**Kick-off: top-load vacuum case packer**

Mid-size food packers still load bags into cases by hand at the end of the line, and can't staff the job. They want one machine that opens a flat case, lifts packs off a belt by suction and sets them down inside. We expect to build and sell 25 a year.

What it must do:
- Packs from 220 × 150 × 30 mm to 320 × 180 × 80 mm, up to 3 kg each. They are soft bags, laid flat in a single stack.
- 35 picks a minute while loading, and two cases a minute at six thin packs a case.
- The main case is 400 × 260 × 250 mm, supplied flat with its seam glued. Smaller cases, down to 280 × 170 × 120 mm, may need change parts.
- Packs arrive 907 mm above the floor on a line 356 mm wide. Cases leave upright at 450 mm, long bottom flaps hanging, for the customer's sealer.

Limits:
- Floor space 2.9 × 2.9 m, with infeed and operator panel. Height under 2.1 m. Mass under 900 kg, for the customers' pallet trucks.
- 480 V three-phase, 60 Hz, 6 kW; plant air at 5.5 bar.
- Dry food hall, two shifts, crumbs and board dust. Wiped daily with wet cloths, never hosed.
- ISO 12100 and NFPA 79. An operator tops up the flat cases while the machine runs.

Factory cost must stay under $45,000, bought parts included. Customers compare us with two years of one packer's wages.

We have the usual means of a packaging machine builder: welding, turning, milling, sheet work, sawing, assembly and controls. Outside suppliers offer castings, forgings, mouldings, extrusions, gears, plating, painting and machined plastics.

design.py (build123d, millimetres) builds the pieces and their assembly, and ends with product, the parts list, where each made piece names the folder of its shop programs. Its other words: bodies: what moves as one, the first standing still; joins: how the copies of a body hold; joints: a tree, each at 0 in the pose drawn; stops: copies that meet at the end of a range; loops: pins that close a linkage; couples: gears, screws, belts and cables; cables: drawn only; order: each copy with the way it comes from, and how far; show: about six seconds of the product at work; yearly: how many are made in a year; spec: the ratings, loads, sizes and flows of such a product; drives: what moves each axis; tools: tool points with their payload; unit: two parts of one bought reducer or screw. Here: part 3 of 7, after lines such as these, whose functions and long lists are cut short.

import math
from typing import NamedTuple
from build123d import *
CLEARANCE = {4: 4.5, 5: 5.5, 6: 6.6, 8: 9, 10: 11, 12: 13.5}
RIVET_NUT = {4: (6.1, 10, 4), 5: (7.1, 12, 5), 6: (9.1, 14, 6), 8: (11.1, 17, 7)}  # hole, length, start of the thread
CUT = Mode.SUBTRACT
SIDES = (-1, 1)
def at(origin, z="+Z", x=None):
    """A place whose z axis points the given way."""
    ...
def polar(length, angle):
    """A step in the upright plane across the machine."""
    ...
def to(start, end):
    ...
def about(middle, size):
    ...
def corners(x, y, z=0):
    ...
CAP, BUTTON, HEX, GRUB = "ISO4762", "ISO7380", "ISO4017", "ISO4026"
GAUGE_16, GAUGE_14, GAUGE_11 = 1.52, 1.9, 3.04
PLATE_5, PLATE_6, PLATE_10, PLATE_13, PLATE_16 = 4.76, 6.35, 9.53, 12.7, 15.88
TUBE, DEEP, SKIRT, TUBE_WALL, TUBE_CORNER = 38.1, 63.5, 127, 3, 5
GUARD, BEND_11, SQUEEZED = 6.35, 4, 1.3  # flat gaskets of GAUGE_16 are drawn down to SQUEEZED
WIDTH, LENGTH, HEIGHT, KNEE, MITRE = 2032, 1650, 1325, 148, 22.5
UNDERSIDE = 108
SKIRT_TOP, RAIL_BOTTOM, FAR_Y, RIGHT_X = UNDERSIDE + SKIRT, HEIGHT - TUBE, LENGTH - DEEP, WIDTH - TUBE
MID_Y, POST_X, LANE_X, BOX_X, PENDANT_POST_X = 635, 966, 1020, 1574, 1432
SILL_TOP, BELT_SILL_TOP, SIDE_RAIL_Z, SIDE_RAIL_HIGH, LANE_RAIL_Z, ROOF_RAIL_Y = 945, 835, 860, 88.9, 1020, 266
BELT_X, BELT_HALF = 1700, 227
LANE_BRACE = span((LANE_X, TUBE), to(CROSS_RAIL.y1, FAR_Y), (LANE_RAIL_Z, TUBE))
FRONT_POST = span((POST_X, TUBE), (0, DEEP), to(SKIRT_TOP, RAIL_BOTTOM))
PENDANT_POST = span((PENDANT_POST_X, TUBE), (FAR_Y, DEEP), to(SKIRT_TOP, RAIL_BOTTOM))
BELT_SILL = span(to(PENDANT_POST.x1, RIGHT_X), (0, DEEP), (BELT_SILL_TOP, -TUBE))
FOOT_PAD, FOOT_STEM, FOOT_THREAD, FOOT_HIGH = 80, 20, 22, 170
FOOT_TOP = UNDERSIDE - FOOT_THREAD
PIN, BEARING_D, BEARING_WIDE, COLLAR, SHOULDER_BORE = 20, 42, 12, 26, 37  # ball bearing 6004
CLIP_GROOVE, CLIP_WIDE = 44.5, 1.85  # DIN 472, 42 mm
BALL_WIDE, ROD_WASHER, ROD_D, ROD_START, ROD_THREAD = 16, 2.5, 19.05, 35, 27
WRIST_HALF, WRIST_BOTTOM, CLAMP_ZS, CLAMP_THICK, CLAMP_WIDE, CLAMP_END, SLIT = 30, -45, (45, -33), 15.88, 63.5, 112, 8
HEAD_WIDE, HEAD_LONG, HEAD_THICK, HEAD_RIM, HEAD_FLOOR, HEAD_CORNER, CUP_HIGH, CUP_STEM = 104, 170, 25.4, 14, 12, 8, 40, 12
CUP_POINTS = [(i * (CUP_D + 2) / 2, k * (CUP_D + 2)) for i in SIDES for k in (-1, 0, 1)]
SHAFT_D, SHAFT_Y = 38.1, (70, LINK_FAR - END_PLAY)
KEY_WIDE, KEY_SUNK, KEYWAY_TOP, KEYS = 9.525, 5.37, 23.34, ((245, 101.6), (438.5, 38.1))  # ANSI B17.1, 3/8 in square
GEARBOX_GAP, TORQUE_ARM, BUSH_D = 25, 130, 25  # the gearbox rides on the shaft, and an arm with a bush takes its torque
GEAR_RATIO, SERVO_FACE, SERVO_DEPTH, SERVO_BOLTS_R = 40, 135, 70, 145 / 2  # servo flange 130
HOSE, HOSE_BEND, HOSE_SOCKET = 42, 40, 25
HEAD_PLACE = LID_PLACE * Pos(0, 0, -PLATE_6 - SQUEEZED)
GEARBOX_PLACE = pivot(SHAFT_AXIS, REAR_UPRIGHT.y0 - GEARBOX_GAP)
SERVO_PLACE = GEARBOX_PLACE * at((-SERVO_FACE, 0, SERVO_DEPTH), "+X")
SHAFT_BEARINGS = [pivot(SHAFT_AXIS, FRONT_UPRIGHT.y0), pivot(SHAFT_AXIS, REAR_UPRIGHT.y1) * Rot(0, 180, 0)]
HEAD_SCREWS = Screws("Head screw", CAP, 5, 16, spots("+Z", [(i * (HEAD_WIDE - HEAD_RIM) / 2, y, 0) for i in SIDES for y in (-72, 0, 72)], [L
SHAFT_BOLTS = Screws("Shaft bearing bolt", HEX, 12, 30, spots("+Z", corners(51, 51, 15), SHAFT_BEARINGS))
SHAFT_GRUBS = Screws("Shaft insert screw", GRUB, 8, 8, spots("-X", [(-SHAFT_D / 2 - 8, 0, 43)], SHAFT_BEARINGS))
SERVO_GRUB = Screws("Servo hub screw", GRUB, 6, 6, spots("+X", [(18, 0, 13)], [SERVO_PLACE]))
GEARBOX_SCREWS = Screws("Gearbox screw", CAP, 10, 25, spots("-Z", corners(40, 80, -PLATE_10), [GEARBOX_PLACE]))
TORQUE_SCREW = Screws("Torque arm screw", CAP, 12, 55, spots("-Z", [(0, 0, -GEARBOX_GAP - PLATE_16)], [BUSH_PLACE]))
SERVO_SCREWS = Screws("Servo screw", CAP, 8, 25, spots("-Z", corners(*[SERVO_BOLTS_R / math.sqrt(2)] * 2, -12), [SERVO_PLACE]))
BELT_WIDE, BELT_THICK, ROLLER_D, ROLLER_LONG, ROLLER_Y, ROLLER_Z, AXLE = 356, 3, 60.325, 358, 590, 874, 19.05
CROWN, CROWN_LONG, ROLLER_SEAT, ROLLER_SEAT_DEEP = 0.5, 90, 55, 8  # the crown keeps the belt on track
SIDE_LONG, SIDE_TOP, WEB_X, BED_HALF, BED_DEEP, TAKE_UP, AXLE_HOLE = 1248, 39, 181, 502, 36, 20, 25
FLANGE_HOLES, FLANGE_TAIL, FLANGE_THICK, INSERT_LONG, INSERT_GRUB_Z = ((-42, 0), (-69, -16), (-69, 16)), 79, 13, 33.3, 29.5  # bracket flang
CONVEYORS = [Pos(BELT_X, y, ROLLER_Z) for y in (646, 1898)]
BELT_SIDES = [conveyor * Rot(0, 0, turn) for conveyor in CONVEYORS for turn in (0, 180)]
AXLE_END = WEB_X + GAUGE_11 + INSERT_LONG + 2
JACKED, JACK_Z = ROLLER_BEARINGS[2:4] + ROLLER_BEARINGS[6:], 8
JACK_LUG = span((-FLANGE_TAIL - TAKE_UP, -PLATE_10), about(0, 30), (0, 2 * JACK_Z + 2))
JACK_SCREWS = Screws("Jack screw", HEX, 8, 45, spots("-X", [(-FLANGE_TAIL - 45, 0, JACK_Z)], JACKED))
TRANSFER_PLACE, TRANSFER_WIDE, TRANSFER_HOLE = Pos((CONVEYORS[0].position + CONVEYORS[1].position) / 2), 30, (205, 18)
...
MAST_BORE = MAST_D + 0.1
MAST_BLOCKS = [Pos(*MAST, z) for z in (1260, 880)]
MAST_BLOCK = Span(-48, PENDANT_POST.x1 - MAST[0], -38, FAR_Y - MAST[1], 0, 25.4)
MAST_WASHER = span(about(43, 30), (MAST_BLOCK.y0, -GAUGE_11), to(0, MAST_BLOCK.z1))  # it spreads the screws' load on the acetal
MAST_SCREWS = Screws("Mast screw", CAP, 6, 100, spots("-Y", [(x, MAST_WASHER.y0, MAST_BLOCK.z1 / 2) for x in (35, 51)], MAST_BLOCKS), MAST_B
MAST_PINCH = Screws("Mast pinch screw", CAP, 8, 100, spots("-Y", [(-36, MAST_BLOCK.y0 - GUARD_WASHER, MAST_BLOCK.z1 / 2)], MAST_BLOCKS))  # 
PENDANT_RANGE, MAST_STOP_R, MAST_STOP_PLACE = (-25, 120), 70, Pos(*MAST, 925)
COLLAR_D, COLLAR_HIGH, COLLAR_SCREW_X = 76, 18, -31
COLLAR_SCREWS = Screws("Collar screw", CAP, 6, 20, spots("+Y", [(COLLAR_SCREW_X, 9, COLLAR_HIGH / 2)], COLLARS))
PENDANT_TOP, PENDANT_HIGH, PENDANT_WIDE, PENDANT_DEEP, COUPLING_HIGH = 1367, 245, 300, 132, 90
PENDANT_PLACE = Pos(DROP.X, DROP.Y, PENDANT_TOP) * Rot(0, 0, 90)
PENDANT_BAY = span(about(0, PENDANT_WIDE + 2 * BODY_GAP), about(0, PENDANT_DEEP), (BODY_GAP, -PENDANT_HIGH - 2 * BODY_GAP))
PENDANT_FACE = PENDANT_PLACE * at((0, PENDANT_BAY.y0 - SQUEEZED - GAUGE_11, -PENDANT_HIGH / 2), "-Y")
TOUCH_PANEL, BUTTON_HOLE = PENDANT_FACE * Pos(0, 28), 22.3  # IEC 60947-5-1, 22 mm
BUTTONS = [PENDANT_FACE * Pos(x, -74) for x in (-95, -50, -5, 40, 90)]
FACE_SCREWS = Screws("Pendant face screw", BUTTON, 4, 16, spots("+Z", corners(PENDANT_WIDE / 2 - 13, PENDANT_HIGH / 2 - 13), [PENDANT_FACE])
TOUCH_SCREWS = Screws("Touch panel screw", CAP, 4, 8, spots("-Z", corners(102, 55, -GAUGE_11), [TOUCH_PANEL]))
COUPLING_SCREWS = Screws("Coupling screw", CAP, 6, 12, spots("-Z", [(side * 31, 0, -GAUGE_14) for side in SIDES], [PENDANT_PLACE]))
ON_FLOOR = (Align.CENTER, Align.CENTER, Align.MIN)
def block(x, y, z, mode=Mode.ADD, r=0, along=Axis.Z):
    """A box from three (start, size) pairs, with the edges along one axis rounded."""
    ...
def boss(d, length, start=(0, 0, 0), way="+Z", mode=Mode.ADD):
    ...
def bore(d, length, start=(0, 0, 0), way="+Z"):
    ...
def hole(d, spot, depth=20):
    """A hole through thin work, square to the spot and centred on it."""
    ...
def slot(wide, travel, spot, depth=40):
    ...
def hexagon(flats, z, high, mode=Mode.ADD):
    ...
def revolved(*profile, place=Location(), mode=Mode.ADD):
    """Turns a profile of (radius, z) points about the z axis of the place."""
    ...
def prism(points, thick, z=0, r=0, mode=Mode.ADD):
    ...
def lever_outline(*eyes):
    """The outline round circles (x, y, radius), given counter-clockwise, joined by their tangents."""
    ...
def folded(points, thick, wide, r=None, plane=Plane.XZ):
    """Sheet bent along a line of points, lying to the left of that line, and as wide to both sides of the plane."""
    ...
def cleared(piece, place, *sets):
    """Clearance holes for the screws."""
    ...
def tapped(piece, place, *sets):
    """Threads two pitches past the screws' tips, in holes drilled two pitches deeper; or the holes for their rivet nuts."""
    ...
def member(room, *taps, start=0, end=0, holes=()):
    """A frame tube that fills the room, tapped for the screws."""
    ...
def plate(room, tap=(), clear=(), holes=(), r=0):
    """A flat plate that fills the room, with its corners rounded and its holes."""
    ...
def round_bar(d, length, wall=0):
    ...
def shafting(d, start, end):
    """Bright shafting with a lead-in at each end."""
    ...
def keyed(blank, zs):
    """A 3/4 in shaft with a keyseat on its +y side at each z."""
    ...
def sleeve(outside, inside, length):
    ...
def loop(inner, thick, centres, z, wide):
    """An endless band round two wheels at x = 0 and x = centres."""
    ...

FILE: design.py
def make_vacuum_head():
    with BuildPart() as head:
        block(about(0, HEAD_WIDE), about(0, HEAD_LONG), (0, -HEAD_THICK), r=HEAD_CORNER)
        block(about(0, HEAD_WIDE - 2 * HEAD_RIM), about(0, HEAD_LONG - 2 * HEAD_RIM), (0, HEAD_FLOOR - HEAD_THICK), CUT, HEAD_CORNER)
        for x, y in CUP_POINTS:
            bore(CUP_STEM, HEAD_THICK, (x, y, 0), "-Z")
        tapped(head, HEAD_PLACE, HEAD_SCREWS)
    return head.part


# ---------------------------------------------------------------- conveyors


def make_belt_side():
    bottom = BELT_SILL_TOP - ROLLER_Z
    with BuildPart() as side:
        folded([(BELT_HALF, SIDE_TOP), (WEB_X, SIDE_TOP), (WEB_X, bottom), (BELT_HALF, bottom)], GAUGE_11, SIDE_LONG)
        for end in SIDES:
            for wide, (y, z) in ((AXLE_HOLE, (0, 0)), *[(CLEARANCE[ROLLER_BOLTS.d], point) for point in FLANGE_HOLES]):
                slot(wide, TAKE_UP, at((WEB_X, end * (ROLLER_Y + y), z), "+X"), 12)
            hole(TRANSFER_SCREWS.d, Pos(TRANSFER_HOLE[0], end * (TRANSFER_PLACE.position.Y - CONVEYORS[0].position.Y - TRANSFER_HOLE[1]), SIDE_TOP))
        for spot in HOLD_SPOTS[:2] + RISER_SPOTS[:2]:
            hole(CLEARANCE[HOLD_BOLTS.d], BELT_SIDES[0].inverse() * spot)
        cleared(side, BELT_SIDES[0], BED_SCREWS)
    return side.part


def make_jack_lug():
    return plate(JACK_LUG, holes=[(JACK_SCREWS.d, at((JACK_LUG.x0, 0, JACK_Z), "+X"))])


def make_belt_bed():
    top = ROLLER_D / 2
    with BuildPart() as bed:
        folded([(WEB_X, top - BED_DEEP), (WEB_X, top), (-WEB_X, top), (-WEB_X, top - BED_DEEP)], GAUGE_11, 2 * BED_HALF)
        tapped(bed, CONVEYORS[0], BED_SCREWS)
    return bed.part


def make_roller_shell():
    r, half = ROLLER_D / 2, ROLLER_LONG / 2
    end = [(r, half - CROWN_LONG), (r - CROWN, half), (ROLLER_SEAT / 2, half), (ROLLER_SEAT / 2, half - ROLLER_SEAT_DEEP), (r - TUBE_WALL, half - ROLLER_SEAT_DEEP)]
    with BuildPart() as shell:
        revolved(*end, *[(x, -z) for x, z in end[::-1]])
    return shell.part


def make_roller_end():
    return sleeve(ROLLER_SEAT - 0.05, AXLE + 0.05, PLATE_6)


def make_drive_axle():
    return keyed(shafting(AXLE, -AXLE_END, BELT_HALF + DRIVE_END), [BELT_HALF + PULLEY_KEY_Z])


def make_idler_axle():
    return shafting(AXLE, -AXLE_END, AXLE_END)


def motor_plate(wide, top, kits):
    """The motors slide in its slots, to tension the toothed belts."""
    with BuildPart() as bracket:
        block(about(0, wide), to(-MOTOR_DROP - 65, top), (0, PLATE_6), r=6)
        for kit in kits:
            for d, (x, y, _) in ((MOTOR_PILOT + 0.3, (0, 0, 0)), *[(CLEARANCE[MOTOR_SCREWS.d], point) for point in corners(32, 32)]):
                slot(d, BELT_TENSION, kit * Pos(x, y - MOTOR_DROP) * Rot(0, 0, 90))
    return bracket.part


def make_motor_plate():
    return motor_plate(130, -33, [Pos()])


def make_twin_motor_plate():
    return motor_plate(260, -40, [TWIN_KIT.inverse() * kit for kit in DRIVE_KITS[:2]])


def make_cover_post():
    with BuildPart() as post:
        boss(15.875, COVER_FACE - GAUGE_14 - PLATE_6)
        tapped(post, COVER_POSTS[0], COVER_SCREWS)
    return post.part


def make_drive_cover():
    """It lifts off upward; a floor on the motor plate closes it below."""
    return pan(DRIVE_COVER, [COVER_SCREWS], place=DRIVE_COVER_PLACE, open_below=True)


def make_cover_floor():
    return plate(COVER_FLOOR, r=3)


def make_twin_cover():
    """It stands behind the interlocked doors, and is open below so that it lifts off upward."""
    return pan(TWIN_COVER, [COVER_SCREWS], place=TWIN_COVER_PLACE, open_below=True)


def make_transfer_plate():
    """A strip in the gap between the two rollers; its ends step up onto the belts' sides."""
    under, end = ROLLER_D / 2 + BELT_THICK - 1 - GAUGE_11, TRANSFER_HOLE[0] + 12
    half = [(WEB_X - 30, under), (WEB_X - 4, SIDE_TOP), (end, SIDE_TOP)]
    with BuildPart() as bridge:
        folded([*[(-x, z) for x, z in half[::-1]], *half], GAUGE_11, TRANSFER_WIDE)
        for side in SIDES:
            block((side * end, -side * 24), about(0, 2 * TRANSFER_HOLE[1] + 18), (SIDE_TOP, GAUGE_11), r=3)
        cleared(bridge, TRANSFER_PLACE, TRANSFER_SCREWS)
    return bridge.part


def make_tail_guard():
    """It closes the nip under the infeed's tail roller."""
    with BuildPart() as guard_:
        folded([(-130, 0), (26, 0), (26, 60)], GAUGE_16, 2 * BELT_HALF, 2, Plane.YZ)
        cleared(guard_, TAIL_GUARD_PLACE, RISER_BOLTS)
    return guard_.part


def make_eye_tab():
    return plate(EYE_TAB, holes=[(EYE_NOSE + 0.5, at(EYE_TAB.middle, "+X"))])


def make_eye_strip():
    with BuildPart() as strip:
        add(plate(EYE_STRIP, r=4))
        slot(EYE_NOSE + 0.5, EYE_DROP, at((0, 0, EYE_Z - EYE_DROP / 2 - EYE_STRIP.middle.Z), "+X", "+Z"))
    return strip.part


def make_infeed_leg():
    return round_bar(LEG_D, LEG_TOP - UNDERSIDE, TUBE_WALL)


def make_foot_plug():
    return round_bar(LEG_D, FOOT_THREAD, (LEG_D - FOOT_STEM) / 2)


def make_leg_bar():
    return plate(LEG_BAR, clear=[RISER_SCREWS], r=8)


def make_leg_brace():
    return round_bar(BRACE_D, 2 * (LEG_X - 30), BRACE_WALL)


def make_riser_block():
    with BuildPart() as riser:
        block(about(0, RISER), about(0, RISER), (0, RISER_HIGH))
        tapped(riser, RISER_PLACES[0], RISER_SCREWS, RISER_BOLTS, GUIDE_KNOBS)
    return riser.part


# ---------------------------------------------------------------- case lane


def make_lane_beam():
    return member(LANE_BEAM, TRACK_SCREWS)


def make_skid_post():
    return member(SKID_POST)


def make_front_skid_post():
    return member(FRONT_SKID_POST)


def make_lane_end():
    return plate(LANE_END, holes=[(6, BUFFERS[0])])


def make_buffer_tab():
    return plate(BUFFER_TAB, holes=[(6, BUFFERS[1])], r=3)


def make_skid_spine():
    return member(SPINE)


def make_skid_plate():
    """The case rides on its two folded end flaps; the two long flaps hang beside the skid, for the sealer that follows."""
    with BuildPart() as skid:
        block(*[about(0, size) for size in SKID.size])
        chamfer(skid.edges().filter_by(Axis.Z), 15)
    return skid.part


def make_pusher_foot():
    return plate(PUSHER_FOOT, clear=[PUSHER_SCREWS], r=4)


PADDLE_PLACE = at((0, PADDLE.y1, 0), "-Y")


def make_pusher_paddle():
    """Its leg passes between the skid and the hanging flap."""
    face = CASE_X + PADDLE_WIDE / 2
    with BuildPart() as paddle:
        prism([
            (PADDLE_ROOT, PADDLE.z0), (PUSHER_FOOT.x1, PADDLE.z0), (PUSHER_FOOT.x1, CHAIN_LUG.z0), (PADDLE.x1, CHAIN_LUG.z0), (PADDLE.x1, PADDLE_ARM), (face, PADDLE_ARM),
            (face, PADDLE.z1), (PADDLE.x0, PADDLE.z1), (PADDLE.x0, PADDLE_FOOT), (PADDLE_LEG, PADDLE_FOOT), (PADDLE_LEG, PADDLE_KNEE), (PADDLE_ROOT, PADDLE_KNEE),
        ], PLATE_13, r=3)
    return paddle.part


def make_tucker():
    """Two run ahead of the paddle, beside the skid and level with it; they fold the trailing bottom flap under and carry the case's rear."""
    _, long, high = TUCKER.size
    level = SKID_TOP - TUCKER.middle.Z
    with BuildPart() as prong:
        block(*[about(0, size) for size in TUCKER.size])
        block(about(0, PLATE_13), (long / 2 - PLATE_13, -long), (level, high), CUT)
        fillet(prong.edges().filter_by(Axis.X).group_by(Axis.Y)[0], 5)
    return prong.part


def make_chain_lug():
    return plate(CHAIN_LUG, clear=[ANCHOR_SCREWS])


def make_switch_tab():
    return plate(SWITCH_TAB, holes=[(EYE_NOSE, at((SWITCH_TAB.x0, 0, PUSHER_FOOT.middle.Z), "+X"))], r=3)


def make_lane_motor_bracket():
    return plate(LANE_MOTOR_BRACKET, clear=[MOTOR_SCREWS], holes=[(MOTOR_PILOT + 0.3, LANE_MOTOR)])


def make_lane_idler_bracket():
    """It stands on both long skirts, so that the chain pulls along it."""
    room = LANE_IDLER_BRACKET
    with BuildPart() as bracket:
        add(plate(room, holes=[(NIP_GUARD_SCREWS.d, spot) for spot in NIP_GUARD_SCREWS.spots], r=3))
        slot(CLEARANCE[IDLER_SCREW.d], 18, room.place.inverse() * LANE_IDLER)
    return bracket.part


def make_nip_guard():
    """A hood over the case chain's idler, which a hand could reach through the case exit."""
    room, relief = NIP_GUARD, 2 * GAUGE_16 + 1
    with BuildPart() as hood:
        folded([(room.x1, 15), (room.x1, room.z1), (room.x0, room.z1), (room.x0, 10)], GAUGE_16, room.size[1] - relief, plane=Plane.XZ.offset(-room.middle.Y - relief / 2))
        folded([(0, room.z1), (room.y0, room.z1), (room.y0, room.z0)], GAUGE_16, IDLER_REACH - 1 - room.x0 - relief, plane=Plane.YZ.offset((IDLER_REACH - 1 + room.x0 + relief) / 2))
        cleared(hood, NIP_GUARD_PLACE, NIP_GUARD_SCREWS)
    return hood.part


def sensor_holes(place):
    hole(SENSOR_WINDOW, place)
    for side in SIDES:
        hole(SENSOR_SCREWS.d, place * Pos(side * SENSOR_HOLES, 0))


def make_guide_post():
    with BuildPart() as post:
        block(about(0, GUIDE_POST), about(0, GUIDE_POST), to(SKIRT_TOP - 60 - GUIDE_Z, 25))
        hole(GUIDE_ROD + 0.3, at((0, 0, 0), "+X"), GUIDE_POST)
        bore(GUIDE_SCREWS.d, 25)
    return post.part


def make_guide_bar():
    """Its far end flares, to take the case in."""
    with BuildPart() as bar:
        folded([(0, 200), (0, 700), (-22, 760)], PLATE_5, TUBE, 6, Plane.XY)
        sensor_holes(GUIDE_BARS[0].inverse() * CASE_SENSOR)
    return bar.part


def make_guide_rod():
    return round_bar(GUIDE_ROD, GUIDE_ROD_LONG)


def make_hanger():
    return plate(HANGER, holes=[(SLIDER_SCREWS.d, at((0, HANGER.y0, z), "-Y")) for z in HANGER_HOLES], r=4)


def make_slider():
    with BuildPart() as slider:
        add(plate(SLIDER, r=4))
        slot(10, SLIDER_SLOT[1] - SLIDER_SLOT[0], at((0, 0, sum(SLIDER_SLOT) / 2 - SLIDER.middle.Z), "-Y", "+Z"))
    return slider.part


def make_carrier_spacer():
    return plate(CARRIER_SPACER)


def make_tie_bar():
    return plate(TIE_BAR, r=4)


def make_flap_carrier():
    """The drives slide in its slots, for the case's width."""
    with BuildPart() as carrier:
        add(plate(FLAP_CARRIER, r=4))
        block(to(HANGER_XS[0] - HANGER_WIDE / 2 - CASE_X, HANGER_XS[1] + HANGER_WIDE / 2 - CASE_X), about(0, PLATE_6), to(0, CARRIER_SPACER.z1 + 6 - FLAP_Z), r=4, along=Axis.Y)
        for side in SIDES:
            slot(CLEARANCE[FLAP_SCREWS.d], FLAP_SLOT[1] - FLAP_SLOT[0], at((side * sum(FLAP_SLOT) / 2, 0, 0), "-Y"))
    return carrier.part


def make_flap_shaft():
    return shafting(AXLE, 25, FLAP_CARRIER.y0 - FLAP_Y[0])


def make_flap_door():
    with BuildPart() as door:
        block(about(0, GAUGE_11), to(-FLAP_DEEP, -AXLE / 2), to(FLAP_CARRIER.y0 - FLAP_Y[1], FLAP_CARRIER.y0 - FLAP_Y[0] - 5))
        fillet(door.edges().filter_by(Axis.X).group_by(Axis.Y)[0], 25)
    return door.part


def make_erector_post():
    return member(ERECTOR_POST)


def make_erector_shelf():
    return plate(ERECTOR_SHELF, tap=[ERECTOR_SCREWS], r=6)


def make_suction_plate():
    return plate(SUCTION_PLATE, clear=[SUCTION_SCREWS], holes=[*[(CUP_STEM, cup) for cup in ERECTOR_CUPS], *[(WING_SCREWS.d, spot) for spot in WING_SCREWS.spots]], r=8)


def make_wing_bracket():
    back, foot = SUCTION_PLATE.x1 - WING_DRIVE.position.X, SUCTION_PLATE.z0 + 10 - WING_DRIVE.position.Z
    with BuildPart() as bracket:
        folded([(-22, 0), (back, 0), (back, foot)], PLATE_5, 50, 6)
        cleared(bracket, Pos(WING_DRIVE.position), WING_SCREWS, FLAP_SCREWS)
    return bracket.part


def make_wing_shaft():
    return shafting(AXLE, 25, WING_Z[1])


def make_wing():
    with BuildPart() as wing:
        block(to(AXLE / 2, WING_LONG), about(0, GAUGE_11), to(*WING_Z))
        fillet(wing.edges().filter_by(Axis.Y).group_by(Axis.X)[-1], 20)
    return wing.part


def make_folder_post():
    return member(FOLDER_POST)


def make_folder_shelf():
    return plate(FOLDER_SHELF, tap=[FOLDER_SCREWS], r=6)


def make_folder_plate():
    """It runs out under the opened case, folds the leading bottom flap and carries the case's front; its ramp lifts the trailing flap onto the skid."""
    level = SKID_TOP + 0.5 - FOLDER_SHELF.z1
    with BuildPart() as folder:
        folded([(-20, 8), (-20, level - FOLDER_RAMP * math.tan(math.radians(FOLDER_SLOPE))), (FOLDER_RAMP - 20, level), (FOLDER_TAIL, level)], GAUGE_11, FOLDER_WIDE)
        cleared(folder, FOLDER_PLACE, FOLDER_PLATE_SCREWS)
    return folder.part

def make_case_stop_pad():
    return plate(CASE_STOP_PAD, holes=[(CASE_STOP_SCREWS.d, spot * Pos(0, 0, -10)) for spot in CASE_STOP_SCREWS.spots], r=4)


def make_case_stop_plate():
    """Its finger rises beside the skid, ahead of the case."""
    reach = CASE_STOP_PLATE.x1 - CASE_STOP_PLACE.position.X
    with BuildPart() as stop:
        folded([(-22, CASE_STOP_HIGH), (reach, CASE_STOP_HIGH), (reach, CASE_STOP_HIGH + CASE_STOP_PLATE.size[2])], PLATE_5, CASE_STOP_PLATE.size[1], 6)
        cleared(stop, CASE_STOP_PLACE, CASE_STOP_PLATE_SCREWS)
    return stop.part


# ---------------------------------------------------------------- magazine


def make_magazine_beam():
    with BuildPart() as beam:
        add(member(MAGAZINE_BEAM))
        for bearing in MAGAZINE_BEARINGS[::2]:
            for d, (x, y) in ((AXLE_HOLE, (0, 0)), *[(RIVET_NUT[MAGAZINE_BOLTS.d][0], point) for point in FLANGE_HOLES]):
                hole(d, MAGAZINE_BEAM.lengthwise.inverse() * bearing * Pos(x, y, -TUBE / 2), TUBE)
    return beam.part


def make_magazine_leg():
    return member(MAGAZINE_LEG)


def make_magazine_tie():
    with BuildPart() as tie:
        add(plate(MAGAZINE_TIE))
        slot(CLEARANCE[TIE_SCREWS.d], MAGAZINE_LIFT[1] - MAGAZINE_LIFT[0], at((0, 0, TIE_SCREWS.spots[0].position.Z - sum(MAGAZINE_LIFT) / 2 - MAGAZINE_TIE.middle.Z), "+X", "+Z"))
    return tie.part


def make_magazine_deck():
    """Its close slots guard the nips of the front sprockets."""
    with BuildPart() as deck:
        add(plate(MAGAZINE_DECK))
        for y in MAGAZINE_CHAIN_YS:
            block(about(MAGAZINE_XS[1] - MAGAZINE_DECK.middle.X, 66), about(y - MAGAZINE_DECK.middle.Y, CHAIN_WIDE + 5), about(0, 10), CUT, 3)
    return deck.part


def make_magazine_side():
    """The blanks lie against it, and its lip holds the first one back."""
    half = MAGAZINE_SIDE.size[0] / 2
    with BuildPart() as side:
        folded([(-half, -GAUGE_11 / 2), (half, -GAUGE_11 / 2), (half, -GAUGE_11 / 2 - LIP)], GAUGE_11, MAGAZINE_SIDE.size[2], plane=Plane.XY)
        for sensor in BLANK_SENSORS:
            sensor_holes(MAGAZINE_SIDE.place.inverse() * sensor)
    return side.part


def make_side_rod():
    """The side slides on two, for the case's length."""
    return round_bar(GUIDE_ROD, SIDE_ROD_LONG)


def make_chain_guard():
    """It covers the nips at the magazine's open end."""
    end, under = MAGAZINE_BEAM.x0 - 4 - MAGAZINE_XS[0], MAGAZINE_BEAM.z0 - 6 - CHAIN_GUARD_PLACE.position.Z
    with BuildPart() as cover:
        folded([(end + 35, under), (end, under), (end, 0), (45, 0)], GAUGE_16, MAGAZINE_STEP + 26, 2)
        cleared(cover, CHAIN_GUARD_PLACE, CHAIN_GUARD_SCREWS)
    return cover.part


def make_magazine_drive_shaft():
    return keyed(round_bar(AXLE, MAGAZINE_SHAFT + DRIVE_END), [MAGAZINE_SHAFT + z for z in (*MAGAZINE_KEY_ZS, PULLEY_KEY_Z)])


def make_magazine_idler_shaft():
    return keyed(round_bar(AXLE, MAGAZINE_SHAFT + INSERT_LONG + 2), [MAGAZINE_SHAFT + z for z in MAGAZINE_KEY_ZS])


def make_blank_follower():
    """It rides on the three chains and keeps the blanks upright."""
    with BuildPart() as follower:
        folded([(0, 260), (0, 0), (-170, 0)][::-1], GAUGE_11, FOLLOWER_WIDE)
    return follower.part


# ---------------------------------------------------------------- panels, guards and doors


def make_rear_panel():
    half, _, high = (size / 2 for size in REAR_PANEL.size)
    with BuildPart() as panel:
        block(*[about(0, size) for size in REAR_PANEL.size])
        chamfer(panel.edges().filter_by(Axis.Y).sort_by_distance((-half, 0, high))[0], KNEE - 4)
        cleared(panel, REAR_PANEL.place, REAR_SCREWS)
        tapped(panel, REAR_PANEL.place, STOP_SCREWS)
        hole(16, REAR_PANEL.place.inverse() * STOP_BOXES[1])
    return panel.part


LEFT_PANEL = Pos(0, sum(LEFT_PANEL_Y) / 2, 0)


def make_left_panel():
    with BuildPart() as panel:
        folded([(0, LEFT_PANEL_Z), (0, HEIGHT - KNEE), (KNEE, HEIGHT), (LEFT_PANEL_TOP, HEIGHT)], GAUGE_16, LEFT_PANEL_Y[1] - LEFT_PANEL_Y[0], 2)
        slot(HOSE + 16, 40, LEFT_PANEL.inverse() * Pos(*HOSE_SLOT, HEIGHT - KNEE + HOSE_SLOT[0]) * Rot(0, -45, 0))
        hole(SUPPLY_BUSH[0], LEFT_PANEL.inverse() * SUPPLY_BUSH[1])
        cleared(panel, LEFT_PANEL, LEFT_SCREWS, PULL_SCREWS)
    return panel.part


def guard(outline, place=GUARD_PLACE):
    with BuildPart() as pane:
        prism(outline, GUARD, r=4)
        cleared(pane, place, GUARD_SCREWS)
    return pane.part


def make_window():
    left, right, bottom = TUBE + GUARD_GAP, POST_X - GUARD_GAP, SILL_TOP + 1
    return guard([(left, bottom), (right, bottom), (right, GUARD_TOP), (left + KNEE_INSIDE, GUARD_TOP), (left, GUARD_TOP - KNEE_INSIDE)])


def make_case_guard():
    left = FRONT_POST.x1 + 1
    return guard([(left, 415), (1105, 415), (1105, GUARD_BOTTOM), (1432, GUARD_BOTTOM), (1432, 845), (GUARD_SPLIT - 2, 845), (GUARD_SPLIT - 2, GUARD_TOP), (left, GUARD_TOP)])


def make_belt_guard():
    right, notch_x, notch_z = RIGHT_X - 1, STOP_BOXES[0].position.X + 58, RAIL_BOTTOM - 84
    return guard([(GUARD_SPLIT, GUARD_BOTTOM), (right, GUARD_BOTTOM), (right, GUARD_TOP - KNEE_INSIDE), (right - KNEE_INSIDE, GUARD_TOP), (notch_x, GUARD_TOP), (notch_x, notch_z), (GUARD_SPLIT, notch_z)])


def make_filler_guard():
    return guard([(1505, 260), (BOX_X - 1, 260), (BOX_X - 1, BELT_SILL.z0 - GUARD_GAP), (1505, BELT_SILL.z0 - GUARD_GAP)])


def make_low_rear_guard():
    left, right, bottom, top = PENDANT_POST.x1 + 1, RIGHT_X - 1, SKIRT_TOP + GUARD_GAP, BELT_SILL.z0 - GUARD_GAP
    return guard([(left, bottom), (right, bottom), (right, top), (left, top)], REAR_GUARD_PLACE)


def make_high_rear_guard():
    """The packs come in under it."""
    left, right = PENDANT_POST.x1 + 1, RIGHT_X - 1
    return guard([(left, PACK_GATE_Z), (right, PACK_GATE_Z), (right, GUARD_TOP - KNEE_INSIDE), (right - KNEE_INSIDE, GUARD_TOP), (left, GUARD_TOP)], REAR_GUARD_PLACE)


def make_high_side_guard():
    front, back, bottom = LANE_BRACE.y0 + GUARD_GAP, FAR_Y - 1, LANE_BRACE.z1 + 1
    return guard([(front, bottom), (back, bottom), (back, GUARD_TOP), (front, GUARD_TOP)], SIDE_GUARD_PLACE)


def make_low_side_guard():
    """The blanks come in through its gate."""
    front, back, bottom, top = LANE_BRACE.y0 + GUARD_GAP, FAR_Y - 1, SKIRT_TOP + GUARD_GAP, LANE_RAIL_Z - 1
    gate, bearing, step = MAGAZINE_Y[1] + 15, MAGAZINE_Y[1] + 42, MAGAZINE_BEAM.z1 + MAGAZINE_LIFT[1] + 10
    return guard([(front, BLANK_GATE_Z), (gate, BLANK_GATE_Z), (gate, step), (bearing, step), (bearing, bottom), (back, bottom), (back, top), (front, top)], SIDE_GUARD_PLACE)


def make_upper_door():
    slope = math.radians(DOOR_SLOPE)
    start = Vector(DOOR_GAP * math.cos(slope) - KNUCKLE * math.sin(slope), -DOOR_GAP * math.sin(slope) - KNUCKLE * math.cos(slope))
    face = WIDTH + GUARD - UPPER_DOORS[0].position.X
    with BuildPart() as door:
        folded([(face, UPPER_DOOR_Z[0] - UPPER_DOOR_Z[1]), (face, start.Y - (face - start.X) * math.tan(slope)), (start.X, start.Y)], GUARD, DOOR_WIDE, DOOR_BEND)
        cleared(door, UPPER_DOORS[0], HINGE_SCREWS, HANDLE_SCREWS)
    return door.part


def make_lower_door():
    return plate(LOWER_DOOR, clear=[HINGE_SCREWS, HANDLE_SCREWS], r=4)


def make_rear_door():
    return plate(REAR_DOOR, clear=[HINGE_SCREWS, HANDLE_SCREWS], r=4)


def make_door_stop():
    return plate(DOOR_STOP)


# ---------------------------------------------------------------- enclosures


def body_of(bay):
    return bay.shrunk(BODY_GAP, 0, BODY_GAP)._replace(y0=bay.y0 + GAUGE_14)


def wrapper(bay, holes=(), vents=()):
    """Back and sides of an enclosure, bent from one blank."""
    wide, deep, high = body_of(bay).size
    with BuildPart() as shell:
        folded([(wide / 2, -deep / 2), (wide / 2, deep / 2), (-wide / 2, deep / 2), (-wide / 2, -deep / 2)], GAUGE_14, high - 2 * GAUGE_14, plane=Plane.XY)
        for spot in holes:
            hole(GROMMET_HOLE, body_of(bay).place.inverse() * spot)
        for spot in vents:
            vent_hole(body_of(bay).place.inverse() * spot)
    return shell.part


def end_of(bay, top):
    body = body_of(bay)
    return body._replace(z0=body.z1 - GAUGE_14) if top else body._replace(z1=body.z0 + GAUGE_14)


def bezel_of(bay):
    return bay._replace(y1=bay.y0 + GAUGE_14)


def gasket_of(door):
    return door._replace(y0=door.y1 + SEAL_GAP - GASKET, y1=door.y1 + SEAL_GAP)


def seal_face_of(door):
    return door.shrunk(GAUGE_14, 0, GAUGE_14)._replace(y0=door.y1 - GAUGE_14)


def vent_hole(spot):
    with Locations(spot):
        Box(FAN_HOLE, FAN_HOLE, 20, mode=CUT)


def window_frame(room, rim):
    wide, thick, high = room.size
    with BuildPart() as frame:
        block(about(0, wide), about(0, thick), about(0, high))
        block(about(0, wide - 2 * rim), about(0, thick), about(0, high - 2 * rim), CUT, 6, Axis.Y)
    return frame.part


def pan(room, clear=(), holes=(), place=None, open_below=False):
    """A door or cover with flanges and relieved corners."""
    # the corners are welded shut and ground after bending
    wide, deep, high = (size / 2 for size in room.size)
    relief = 4 * GAUGE_14 + 1
    with BuildPart() as door:
        folded([(-wide, deep), (-wide, -deep), (wide, -deep), (wide, deep)], GAUGE_14, 2 * high - relief, plane=Plane.XY)
        folded([(deep, high), (-deep, high), *([(-deep, 0)] if open_below else [(-deep, -high), (deep, -high)])], GAUGE_14, 2 * wide - relief, plane=Plane.YZ)
        cleared(door, place or room.place, *clear)
        for d, spot in holes:
            hole(d, room.place.inverse() * spot)
    return door.part


def make_cabinet_wrapper():
    return wrapper(CABINET_BAY, GROMMETS[:3], [AIR_OUTLET])


def make_cabinet_top():
    return plate(end_of(CABINET_BAY, True), holes=[(GROMMET_HOLE, spot) for spot in GROMMETS[3:6]])


def make_cabinet_floor():
    room = end_of(CABINET_BAY, False)
    with BuildPart() as floor:
        add(plate(room))
        vent_hole(room.place.inverse() * FAN)
    return floor.part


def make_cabinet_drip_lip():
    return plate(CABINET_LIP)


def make_cabinet_bezel():
    return window_frame(bezel_of(CABINET_BAY), BEZEL_RIM)


def make_cabinet_gasket():
    return window_frame(gasket_of(CABINET_DOOR), SEAL_RIM)


def make_cabinet_seal_face():
    return window_frame(seal_face_of(CABINET_DOOR), SEAL_RIM)


def make_cabinet_door():
    return pan(CABINET_DOOR, [DISCONNECT_SCREWS, POCKET_SCREWS], [(28, DISCONNECT_HANDLE), (BUTTON_HOLE, LATCHES[0])])


def make_drawing_holder():
    return plate(POCKET, clear=[POCKET_SCREWS], r=8)


def make_back_plate():
    return plate(BACK_PLATE, tap=[RAIL_SCREWS, DUCT_SCREWS, DEVICE_SCREWS], clear=[PLATE_SCREWS], r=5)


def make_stand_off():
    return sleeve(STANDOFF_D, PLATE_SCREWS.d, STANDOFF_HIGH)


def make_junction_wrapper():
    return wrapper(JUNCTION_BAY, GROMMETS[6:8])


def make_junction_top():
    return plate(end_of(JUNCTION_BAY, True))


def make_junction_floor():
    return plate(end_of(JUNCTION_BAY, False), holes=[(GROMMET_HOLE, spot) for spot in GROMMETS[8:]])


def make_junction_drip_lip():
    return plate(JUNCTION_LIP)


def make_junction_bezel():
    return window_frame(bezel_of(JUNCTION_BAY), BEZEL_RIM)


def make_junction_gasket():
    return window_frame(gasket_of(JUNCTION_DOOR), SEAL_RIM)


def make_junction_seal_face():
    return window_frame(seal_face_of(JUNCTION_DOOR), SEAL_RIM)


def make_junction_door():
    return pan(JUNCTION_DOOR, holes=[(BUTTON_HOLE, LATCHES[1])])


def make_junction_plate():
    return plate(JUNCTION_PLATE, tap=[RAIL_SCREWS], clear=[PLATE_SCREWS], r=5)


# ---------------------------------------------------------------- pendant


def make_mast():
    return round_bar(MAST_D, ARM_Z - ELBOW - MAST_Z, MAST_WALL)


def make_mast_stop():
    """A sector whose two corners meet the pendant post at the ends of the swing."""
    first = math.degrees(math.asin((PENDANT_POST.y0 - MAST[1]) / MAST_STOP_R)) - PENDANT_RANGE[1]
    last = math.degrees(math.acos((PENDANT_POST.x0 - MAST[0]) / MAST_STOP_R)) - PENDANT_RANGE[0]
    with BuildPart() as stop:
        boss(2 * MAST_STOP_R, PLATE_10)
        prism([(0, 0), *[(step.X, step.Z) for step in (polar(200, angle) for angle in (first, (first + last) / 2, last))]], PLATE_10, mode=CUT)
        boss(MAST_D + 22, PLATE_10)
        bore(MAST_D + 0.3, PLATE_10)
    return stop.part


def make_swing_tube():
    return round_bar(MAST_D, SWING_ARM - 2 * ELBOW, MAST_WALL)


def make_drop_tube():
    return round_bar(MAST_D, ARM_Z - ELBOW - PENDANT_TOP - COUPLING_HIGH / 2, MAST_WALL)


def mast_block_outline():
    with BuildSketch() as outline:
        with Locations((MAST_BLOCK.middle.X, MAST_BLOCK.middle.Y)):
            RectangleRounded(*MAST_BLOCK.size[:2], 4)
    return outline.sketch


def make_mast_block():
    """It is slit, and its pinch screw sets the friction that holds the pendant."""
    room = MAST_BLOCK
    with BuildPart() as bush:
        extrude(mast_block_outline(), room.z1)
        bore(MAST_BORE, room.z1)
        block((0, room.x0), about(0, SLIT), (0, room.z1), CUT)
        cleared(bush, MAST_BLOCKS[0], MAST_SCREWS, MAST_PINCH)
    return bush.part


def make_mast_washer():
    with BuildPart() as washer:
        add(plate(MAST_WASHER, r=3))
        cleared(washer, MAST_BLOCKS[0] * MAST_WASHER.place, MAST_SCREWS)
    return washer.part


def make_pendant_wrapper():
    return wrapper(PENDANT_BAY)


def make_pendant_top():
    with BuildPart() as top:
        add(plate(end_of(PENDANT_BAY, True), holes=[(GROMMET_HOLE, Pos())]))
        cleared(top, PENDANT_PLACE * end_of(PENDANT_BAY, True).place, COUPLING_SCREWS)
    return top.part


def make_pendant_floor():
    return plate(end_of(PENDANT_BAY, False))


PENDANT_BEZEL = bezel_of(PENDANT_BAY).shrunk(BODY_GAP, 0, BODY_GAP)


def make_pendant_bezel():
    with BuildPart() as bezel:
        add(window_frame(PENDANT_BEZEL, 24))
        tapped(bezel, PENDANT_PLACE * PENDANT_BEZEL.place, FACE_SCREWS)
    return bezel.part


PENDANT_GASKET = PENDANT_BEZEL.shrunk(2, 0, 2)._replace(y0=PENDANT_BEZEL.y0 - GAUGE_16, y1=PENDANT_BEZEL.y0)


def make_pendant_gasket():
    with BuildPart() as gasket:
        add(window_frame(PENDANT_GASKET, 20))
        cleared(gasket, PENDANT_PLACE * PENDANT_GASKET.place, FACE_SCREWS)
    return gasket.part


def make_pendant_face():
    with BuildPart() as face:
        block(about(0, PENDANT_WIDE - 4), about(0, PENDANT_HIGH - 4), (0, -GAUGE_11), r=5)
        with Locations(PENDANT_FACE.inverse() * TOUCH_PANEL):
            Box(192, 130, 20, mode=CUT)
        for button in BUTTONS:
            hole(BUTTON_HOLE, PENDANT_FACE.inverse() * button)
        cleared(face, PENDANT_FACE, FACE_SCREWS, TOUCH_SCREWS)
    return face.part


# ---------------------------------------------------------------- bought: fasteners and bearings

HEADS = {
    CAP: {4: (7, 4, 3), 5: (8.5, 5, 4), 6: (10, 6, 5), 8: (13, 8, 6), 10: (16, 10, 8), 12: (18, 12, 10)},
    BUTTON: {4: (7.6, 2.2, 2.5), 5: (9.5, 2.75, 3), 6: (10.5, 3.3, 4), 8: (14, 4.4, 5), 10: (17.5, 5.5, 6)},
    HEX: {6: (10, 4, 0), 8: (13, 5.3, 0), 10: (16, 6.4, 0), 12: (18, 7.5, 0)},
    GRUB: {5: (5, 0, 2.5), 6: (6, 0, 3), 8: (8, 0, 4)},
}


def make_screw(screws):
    across, high, key = HEADS[screws.standard][screws.d]
    with BuildPart() as screw:
        boss(screws.d, screws.length, way="-Z")
        if screws.standard == HEX:
            hexagon(across, 0, high)
        elif screws.standard == BUTTON:
            revolved((0, 0), (across / 2, 0), (across / 2, 0.15 * high), (0.44 * across, 0.45 * high), (0.22 * across, high), (0, high))
        elif high:
            boss(across, high)
        if key:
            hexagon(key, high, -0.55 * (high or screws.d), CUT)
    return screw.part


def make_nut(d, flats, high):
    with BuildPart() as nut:
        hexagon(flats, 0, high)
        bore(d, high)
    return nut.part


def make_rivet_nut(d):
    # its thin head, and the bulge that is drawn up behind the wall, are left off
    outside, length, plain = RIVET_NUT[d]
    with BuildPart() as nut:
        revolved((d / 2 + 0.2, 0), (outside / 2, 0), (outside / 2, -length), (d / 2, -length), (d / 2, -plain), (d / 2 + 0.2, -plain))
    return nut.part


def make_ring(outside, inside, wide):
    return round_bar(outside, wide, (outside - inside) / 2)


def make_circlip():
    with BuildPart() as clip:
        boss(CLIP_GROOVE, 1.75)
        bore(SHOULDER_BORE - 0.5, 1.75)
        block((0, 30), about(0, 8), (0, 2), CUT)
    return clip.part


def make_key(shaft, size, sunk, length):
    """A square key with round ends, on the +x side of its shaft."""
    with BuildPart() as key:
        with BuildSketch(Plane(at((shaft / 2 - sunk, 0, 0), "+X", "+Z"))):
            SlotOverall(length, size)
        extrude(amount=size)
    return key.part


def make_torque_bush():
    bore_r, r = TORQUE_SCREW.d / 2 + 0.1, BUSH_D / 2 + 0.02
    with BuildPart() as bush:
        revolved((bore_r, 1), (11, 1), (11, 0), (r, 0), (r, -PLATE_10), (11, -PLATE_10), (11, -GEARBOX_GAP), (bore_r, -GEARBOX_GAP))
    return bush.part


def make_buffer():
    with BuildPart() as buffer:
        boss(BUFFER_D, BUFFER_LONG)
        fillet(buffer.edges().sort_by(Axis.Z)[-1], 3)
        boss(6, 10, way="-Z")
    return buffer.part


def make_foot():
    with BuildPart() as foot:
        revolved((0, 0), (FOOT_PAD / 2, 0), (FOOT_PAD / 2, 8), (FOOT_PAD / 2 - 8, 16), (18, 26), (16, 36), (FOOT_STEM / 2, 36), (FOOT_STEM / 2, FOOT_HIGH), (0, FOOT_HIGH))
        hexagon(24, 36, 12)
        hexagon(30, FOOT_TOP, -16)
    return foot.part


def make_shaft_bearing():
    with BuildPart() as housing:
        block(about(0, 130), about(0, 130), (0, 15), r=14)
        revolved((0, 15), (42, 15), (40, 33), (37, 36), (0, 36))
        bore(53.1, 36)
        bore(60.1, 20.2, (0, 0, 8.9))
        cleared(housing, SHAFT_BEARINGS[0], SHAFT_BOLTS)
    return housing.part


def make_shaft_insert():
    with BuildPart() as insert:
        boss(53, 47, (0, 0, 2))
        boss(60, 20, (0, 0, 9))
        bore(SHAFT_D, 50)
        bore(SHAFT_GRUBS.d, 30, (0, 0, 43), "-X")
    return insert.part


def make_flange_bearing():
    """Its bracket points along -x."""
    ears = [(x, y, FLANGE_TAIL + x) for x, y in FLANGE_HOLES[:0:-1]]
    with BuildPart() as housing:
        extrude(lever_outline((0, 0, 31), *ears), FLANGE_THICK)
        revolved((0, FLANGE_THICK), (30, FLANGE_THICK), (28, 25.5), (0, 25.5))
        bore(29.6, 25.5)
        bore(47.1, 17.2, (0, 0, 6.4))
        cleared(housing, MAGAZINE_BEARINGS[0], MAGAZINE_BOLTS)
    return housing.part


def make_flange_insert():
    with BuildPart() as insert:
        boss(29.5, 31, (0, 0, INSERT_LONG), "-Z")
        boss(47, 17, (0, 0, 6.5))
        bore(AXLE, INSERT_LONG)
        bore(INSERT_GRUBS.d, 20, (0, 0, INSERT_GRUB_Z), "+X")
    return insert.part


def make_rod_end():
    with BuildPart() as eye:
        Cylinder(16, 12)
        boss(12, 54, way="+X")
        Sphere(11.15, mode=CUT)
    return eye.part


def make_rod_ball():
    with BuildPart() as ball:
        Sphere(11.1)
        Box(30, 30, BALL_WIDE, mode=Mode.INTERSECT)
        hole(12, Pos())
    return ball.part


def make_lever(stud, long=85):
    """An adjustable clamping lever; the handle points along y."""
    with BuildPart() as lever:
        boss(8, stud, way="-Z")
        revolved((0, 0), (7, 0), (7, 6), (9.5, 8), (9.5, 28), (7, 31), (0, 31))
        with Locations(Pos(0, 0, 22) * Rot(-75, 0, 0)):
            Cone(6, 7.5, long, align=ON_FLOOR)
    return lever.part


def make_tommy_screw(stud):
    with BuildPart() as screw:
        boss(8, stud, way="-Z")
        revolved((0, 0), (7, 0), (7, 6), (9.5, 8), (9.5, 28), (7, 31), (0, 31))
        boss(12, 150, (0, -75, 20), "+Y")
    return screw.part


def make_knob(d, stud, post=0):
    with BuildPart() as knob:
        boss(d, stud, way="-Z")
        boss(d + 8, post + 12)
        boss(44, 14, (0, 0, post + 12))
        with PolarLocations(26, 5):
            Cylinder(9, 2 * (post + 30), mode=CUT)
    return knob.part


def make_collar(inside):
    with BuildPart() as collar:
        add(sleeve(COLLAR_D, inside, COLLAR_HIGH))
        block((0, -COLLAR_D), about(0, 2), (0, COLLAR_HIGH), CUT)
        for d, y, way in ((COLLAR_SCREWS.d, 0, "-Y"), (CLEARANCE[COLLAR_SCREWS.d], 0, "+Y"), (11, 9, "+Y")):
            bore(d, 30, (COLLAR_SCREW_X, y, COLLAR_HIGH / 2), way)
    return collar.part


# ---------------------------------------------------------------- bought: drives


def make_gearbox():
    """Right-angle servo gearbox: the output along z, the motor flange toward -x."""
    with BuildPart() as case:
        block(about(0, 150), about(0, 190), (0, 140), r=18)
        boss(104, 48, (-75, 0, SERVO_DEPTH), "-X")
        block((-SERVO_FACE, 18), about(0, 130), about(SERVO_DEPTH, 130), r=6, along=Axis.X)
        boss(100, 8, (0, 0, 140))
        bore(56.2, 148)
        bore(120.4, 50.4, (0, 0, SERVO_DEPTH - 25.2))
        bore(40.2, SERVO_FACE, (0, 0, SERVO_DEPTH), "-X")
        bore(50.2, 20.2, (-89.9, 0, SERVO_DEPTH), "-X")
        bore(110, 4, (-SERVO_FACE, 0, SERVO_DEPTH), "+X")
        bore(9, 70, (13 - SERVO_FACE, 0, SERVO_DEPTH), "+Y")
        tapped(case, GEARBOX_PLACE, GEARBOX_SCREWS, SERVO_SCREWS)
    return case.part


def make_gearbox_output():
    with BuildPart() as sleeve_:
        boss(56, 147, (0, 0, 1))
        boss(120, 50, (0, 0, SERVO_DEPTH - 25))
        bore(SHAFT_D, 148)
        block((0, KEYWAY_TOP), about(0, KEY_WIDE), (0, 148), CUT)
    return sleeve_.part


def make_gearbox_input():
    with BuildPart() as pinion:
        boss(40, SERVO_FACE - 66.5, (0, 0, 6))
        boss(50, 20, (0, 0, SERVO_FACE - 110))
        bore(24, 52)
        block((0, -15.3), about(0, 8), (0, 52), CUT)
        bore(SERVO_GRUB.d, 20, (0, 0, 13), "+X")
    return pinion.part


def make_servo():
    """Its shaft points along z; brake and encoder sit at the rear."""
    with BuildPart() as case:
        block(about(0, 130), about(0, 130), (0, -12), r=6)
        with BuildSketch(Plane.XY.offset(-12)) as body:
            Rectangle(130, 130)
            chamfer(body.vertices(), 44)
        extrude(amount=-215)
        boss(100, 40, (0, 0, -227), "-Z")
        boss(110, 3.5)
        for z in (-190, -245):
            boss(26, 90, (0, 0, z), "+Y")
        bore(24.2, 30, (0, 0, 4), "-Z")
        bore(70.4, 170.4, (0, 0, -19.8), "-Z")
        cleared(case, SERVO_PLACE, SERVO_SCREWS)
    return case.part

def make_servo_rotor():
    with BuildPart() as rotor:
        boss(24, 70, (0, 0, -20))
        block((0, -15), about(0, 8), (8, 40))
        boss(70, 170, (0, 0, -20), "-Z")
    return rotor.part


def make_gearmotor():
    """Inline helical gearmotor; the terminal box lies toward +x."""
    with BuildPart() as case:
        boss(MOTOR_PILOT, 3)
        revolved((0, 0), (55, 0), (55, -85), (48, -95), (48, -105), (54, -105), (54, -235), (60, -235), (60, -285), (50, -297), (0, -297))
        with Locations((0, 0, -170)), PolarLocations(56, 16):
            Box(8, 3, 120)
        block((48, 42), about(0, 70), (-130, -75), r=5, along=Axis.X)
        bore(AXLE + 0.2, 24, (0, 0, 3), "-Z")
        bore(50.4, 30.4, (0, 0, -19.8), "-Z")
        tapped(case, MOTORS[0], MOTOR_SCREWS)
    return case.part


def make_gearmotor_shaft():
    with BuildPart() as shaft:
        boss(AXLE, DRIVE_END + 20, (0, 0, -20))
        block(about(0, HUB_KEY), (0, HUB_KEY_TOP), (DRIVE_END - 2, -30))
        boss(50, 30, (0, 0, -20), "-Z")
    return shaft.part


def make_pulley():
    r, rim = PULLEY_D / 2, PULLEY_D / 2 + 3.5
    with BuildPart() as pulley:
        revolved((AXLE / 2, 0), (HUB_D / 2, 0), (HUB_D / 2, 10), (rim, 10), (rim, 11), (r, 11), (r, PULLEY_LONG - 1), (rim, PULLEY_LONG - 1), (rim, PULLEY_LONG), (AXLE / 2, PULLEY_LONG))
        block(about(0, HUB_KEY), (0, HUB_KEYWAY_TOP), (0, PULLEY_LONG), CUT)
        bore(HUB_SCREWS.d, HUB_D, (0, 0, 5.5), "+Y")
    return pulley.part


def make_band(inner, thick, centres, z, wide):
    with BuildPart() as band:
        loop(inner, thick, centres, z, wide)
    return band.part


def sprocket_wheel():
    boss(2 * PITCH_R + 8, TOOTH_WIDE, (0, 0, -TOOTH_WIDE / 2))
    with PolarLocations(PITCH_R + 1.5, TEETH):
        Cylinder(5.3, TOOTH_WIDE, mode=CUT)
    boss(2 * PITCH_R - CHAIN_HIGH, CHAIN_WIDE, (0, 0, -CHAIN_WIDE / 2))


def make_sprocket():
    with BuildPart() as wheel:
        sprocket_wheel()
        boss(HUB_D, 24)
        hole(AXLE, Pos(), 60)
        block(about(0, HUB_KEY), (0, -HUB_KEYWAY_TOP), about(0, 60), CUT)
        bore(HUB_SCREWS.d, HUB_D, (0, 0, 17), "-Y")
    return wheel.part


def make_idler_sprocket():
    with BuildPart() as wheel:
        sprocket_wheel()
        hole(20.1, Pos(), 60)
    return wheel.part


def make_idler_stud():
    with BuildPart() as stud:
        boss(26, IDLER_REACH - CHAIN_WIDE / 2 - 0.1)
        boss(20, IDLER_REACH + CHAIN_WIDE / 2 + 0.1)
        hexagon(24, IDLER_REACH + CHAIN_WIDE / 2 + 0.1, 5)
        tapped(stud, LANE_IDLER, IDLER_SCREW)
    return stud.part


def make_chain(centres):
    # two rows of plates, with rollers along the straights
    plates = (CHAIN_WIDE - TOOTH_WIDE) / 2 - 0.4
    with BuildPart() as chain:
        for z in (-CHAIN_WIDE / 2, CHAIN_WIDE / 2 - plates):
            loop(PITCH_R - CHAIN_HIGH / 2, CHAIN_HIGH, centres, z, plates)
        with Locations((centres / 2, 0)), GridLocations(2 * CHAIN_PITCH, 2 * PITCH_R, int(centres / CHAIN_PITCH / 2) - 2, 2):
            Cylinder(4.25, CHAIN_WIDE - 1)
    return chain.part


def make_chain_anchor():
    with BuildPart() as anchor:
        block(about(0, CHAIN_WIDE), about(0, 44), to(CHAIN_Z + PITCH_R + CHAIN_HIGH / 2 - CHAIN_LUG.z0, 0))
        for spot in ANCHOR_SCREWS.spots:
            hole(ANCHOR_SCREWS.d, CHAIN_CLAMP.inverse() * spot, 40)
    return anchor.part


def track_section(length, play, mode):
    with BuildSketch(Plane.XZ) as section:
        Polygon(*[(side * (x + play), z) for side in SIDES for x, z in ((10, 0), (10, 7), (7.5, 9.5 - play), (7.5, 12 - play), (10, 14.5 - play), (10, TRACK_HIGH + play))[::side]], align=None)
    extrude(section.sketch, length / 2, both=True, mode=mode)


def make_track():
    with BuildPart() as rail:
        track_section(TRACK_Y[1] - TRACK_Y[0], 0, Mode.ADD)
        for y in TRACK_HOLES:
            bore(6, TRACK_HIGH, (0, y, 0))
            bore(9.5, 10, (0, y, TRACK_SCREWS.grip))
    return rail.part


def make_carriage():
    with BuildPart() as carriage:
        block(about(0, 44), about(0, 76), to(4.6, CARRIAGE_HIGH))
        track_section(80, 0.05, CUT)
        tapped(carriage, CARRIAGES[0], PUSHER_SCREWS)
    return carriage.part


def make_guided_cylinder(stroke, place, screws):
    """Its rods run out toward -x."""
    with BuildPart() as body:
        block((0, stroke + 40), about(0, 96), (0, 50), r=4, along=Axis.X)
        for x in (40, stroke):
            block(about(x, 30), about(0, 136), (0, 10))
        for y, d in ((-32, 16.1), (0, 12.1), (32, 16.1)):
            bore(d, stroke + 34, (0, y, 25), "+X")
        bore(32.1, stroke + 12, (16, 0, 25), "+X")
        cleared(body, place, screws)
    return body.part


def make_guided_rods(stroke, out, place, screws):
    """They are drawn so far out."""
    with BuildPart() as rods:
        block((-20 - out, 18), about(0, 92), about(25, 44), r=3, along=Axis.X)
        for y, d in ((-32, 16), (0, 12), (32, 16)):
            boss(d, stroke + 30, (-2 - out, y, 25), "+X")
        boss(32, 12, (stroke + 16 - out, 0, 25), "+X")
        tapped(rods, place, screws)
    return rods.part


def make_case_stop_cylinder():
    with BuildPart() as body:
        block(about(0, 50), about(0, 96), (0, CASE_STOP_HIGH - 16), r=4)
        block(about(0, 30), about(0, 144), (0, 10))
        for y, d in ((-32, 16.1), (0, 12.1), (32, 16.1)):
            bore(d, CASE_STOP_HIGH, (0, y, 10))
        bore(32.1, CASE_STOP_STROKE + 12, (0, 0, 10))
        cleared(body, CASE_STOP_PLACE, CASE_STOP_SCREWS)
    return body.part


def make_case_stop_rods():
    with BuildPart() as rods:
        block(about(0, 44), about(0, 92), (CASE_STOP_HIGH, -14), r=3)
        for y, d in ((-32, 16), (0, 12), (32, 16)):
            boss(d, CASE_STOP_HIGH - 24, (0, y, 10))
        boss(32, 12, (0, 0, 10))
        tapped(rods, CASE_STOP_PLACE, CASE_STOP_PLATE_SCREWS)
    return rods.part


def make_flap_drive():
    with BuildPart() as case:
        boss(48, 55)
        chamfer(case.edges().sort_by(Axis.Z)[0], 4)
        bore(28.1, 40, (0, 0, 20))
        bore(36.1, 20.2, (0, 0, 24.9))
        tapped(case, WING_DRIVE, FLAP_SCREWS)
    return case.part


def make_flap_hub():
    with BuildPart() as hub:
        boss(28, 50, (0, 0, 20.5))
        boss(36, 20, (0, 0, 25))
        boss(36, 13, (0, 0, 57.5))
        bore(AXLE, 50, (0, 0, 25))
        bore(FLAP_GRUBS.d, 20, (0, 0, 64), "+Y")
    return hub.part
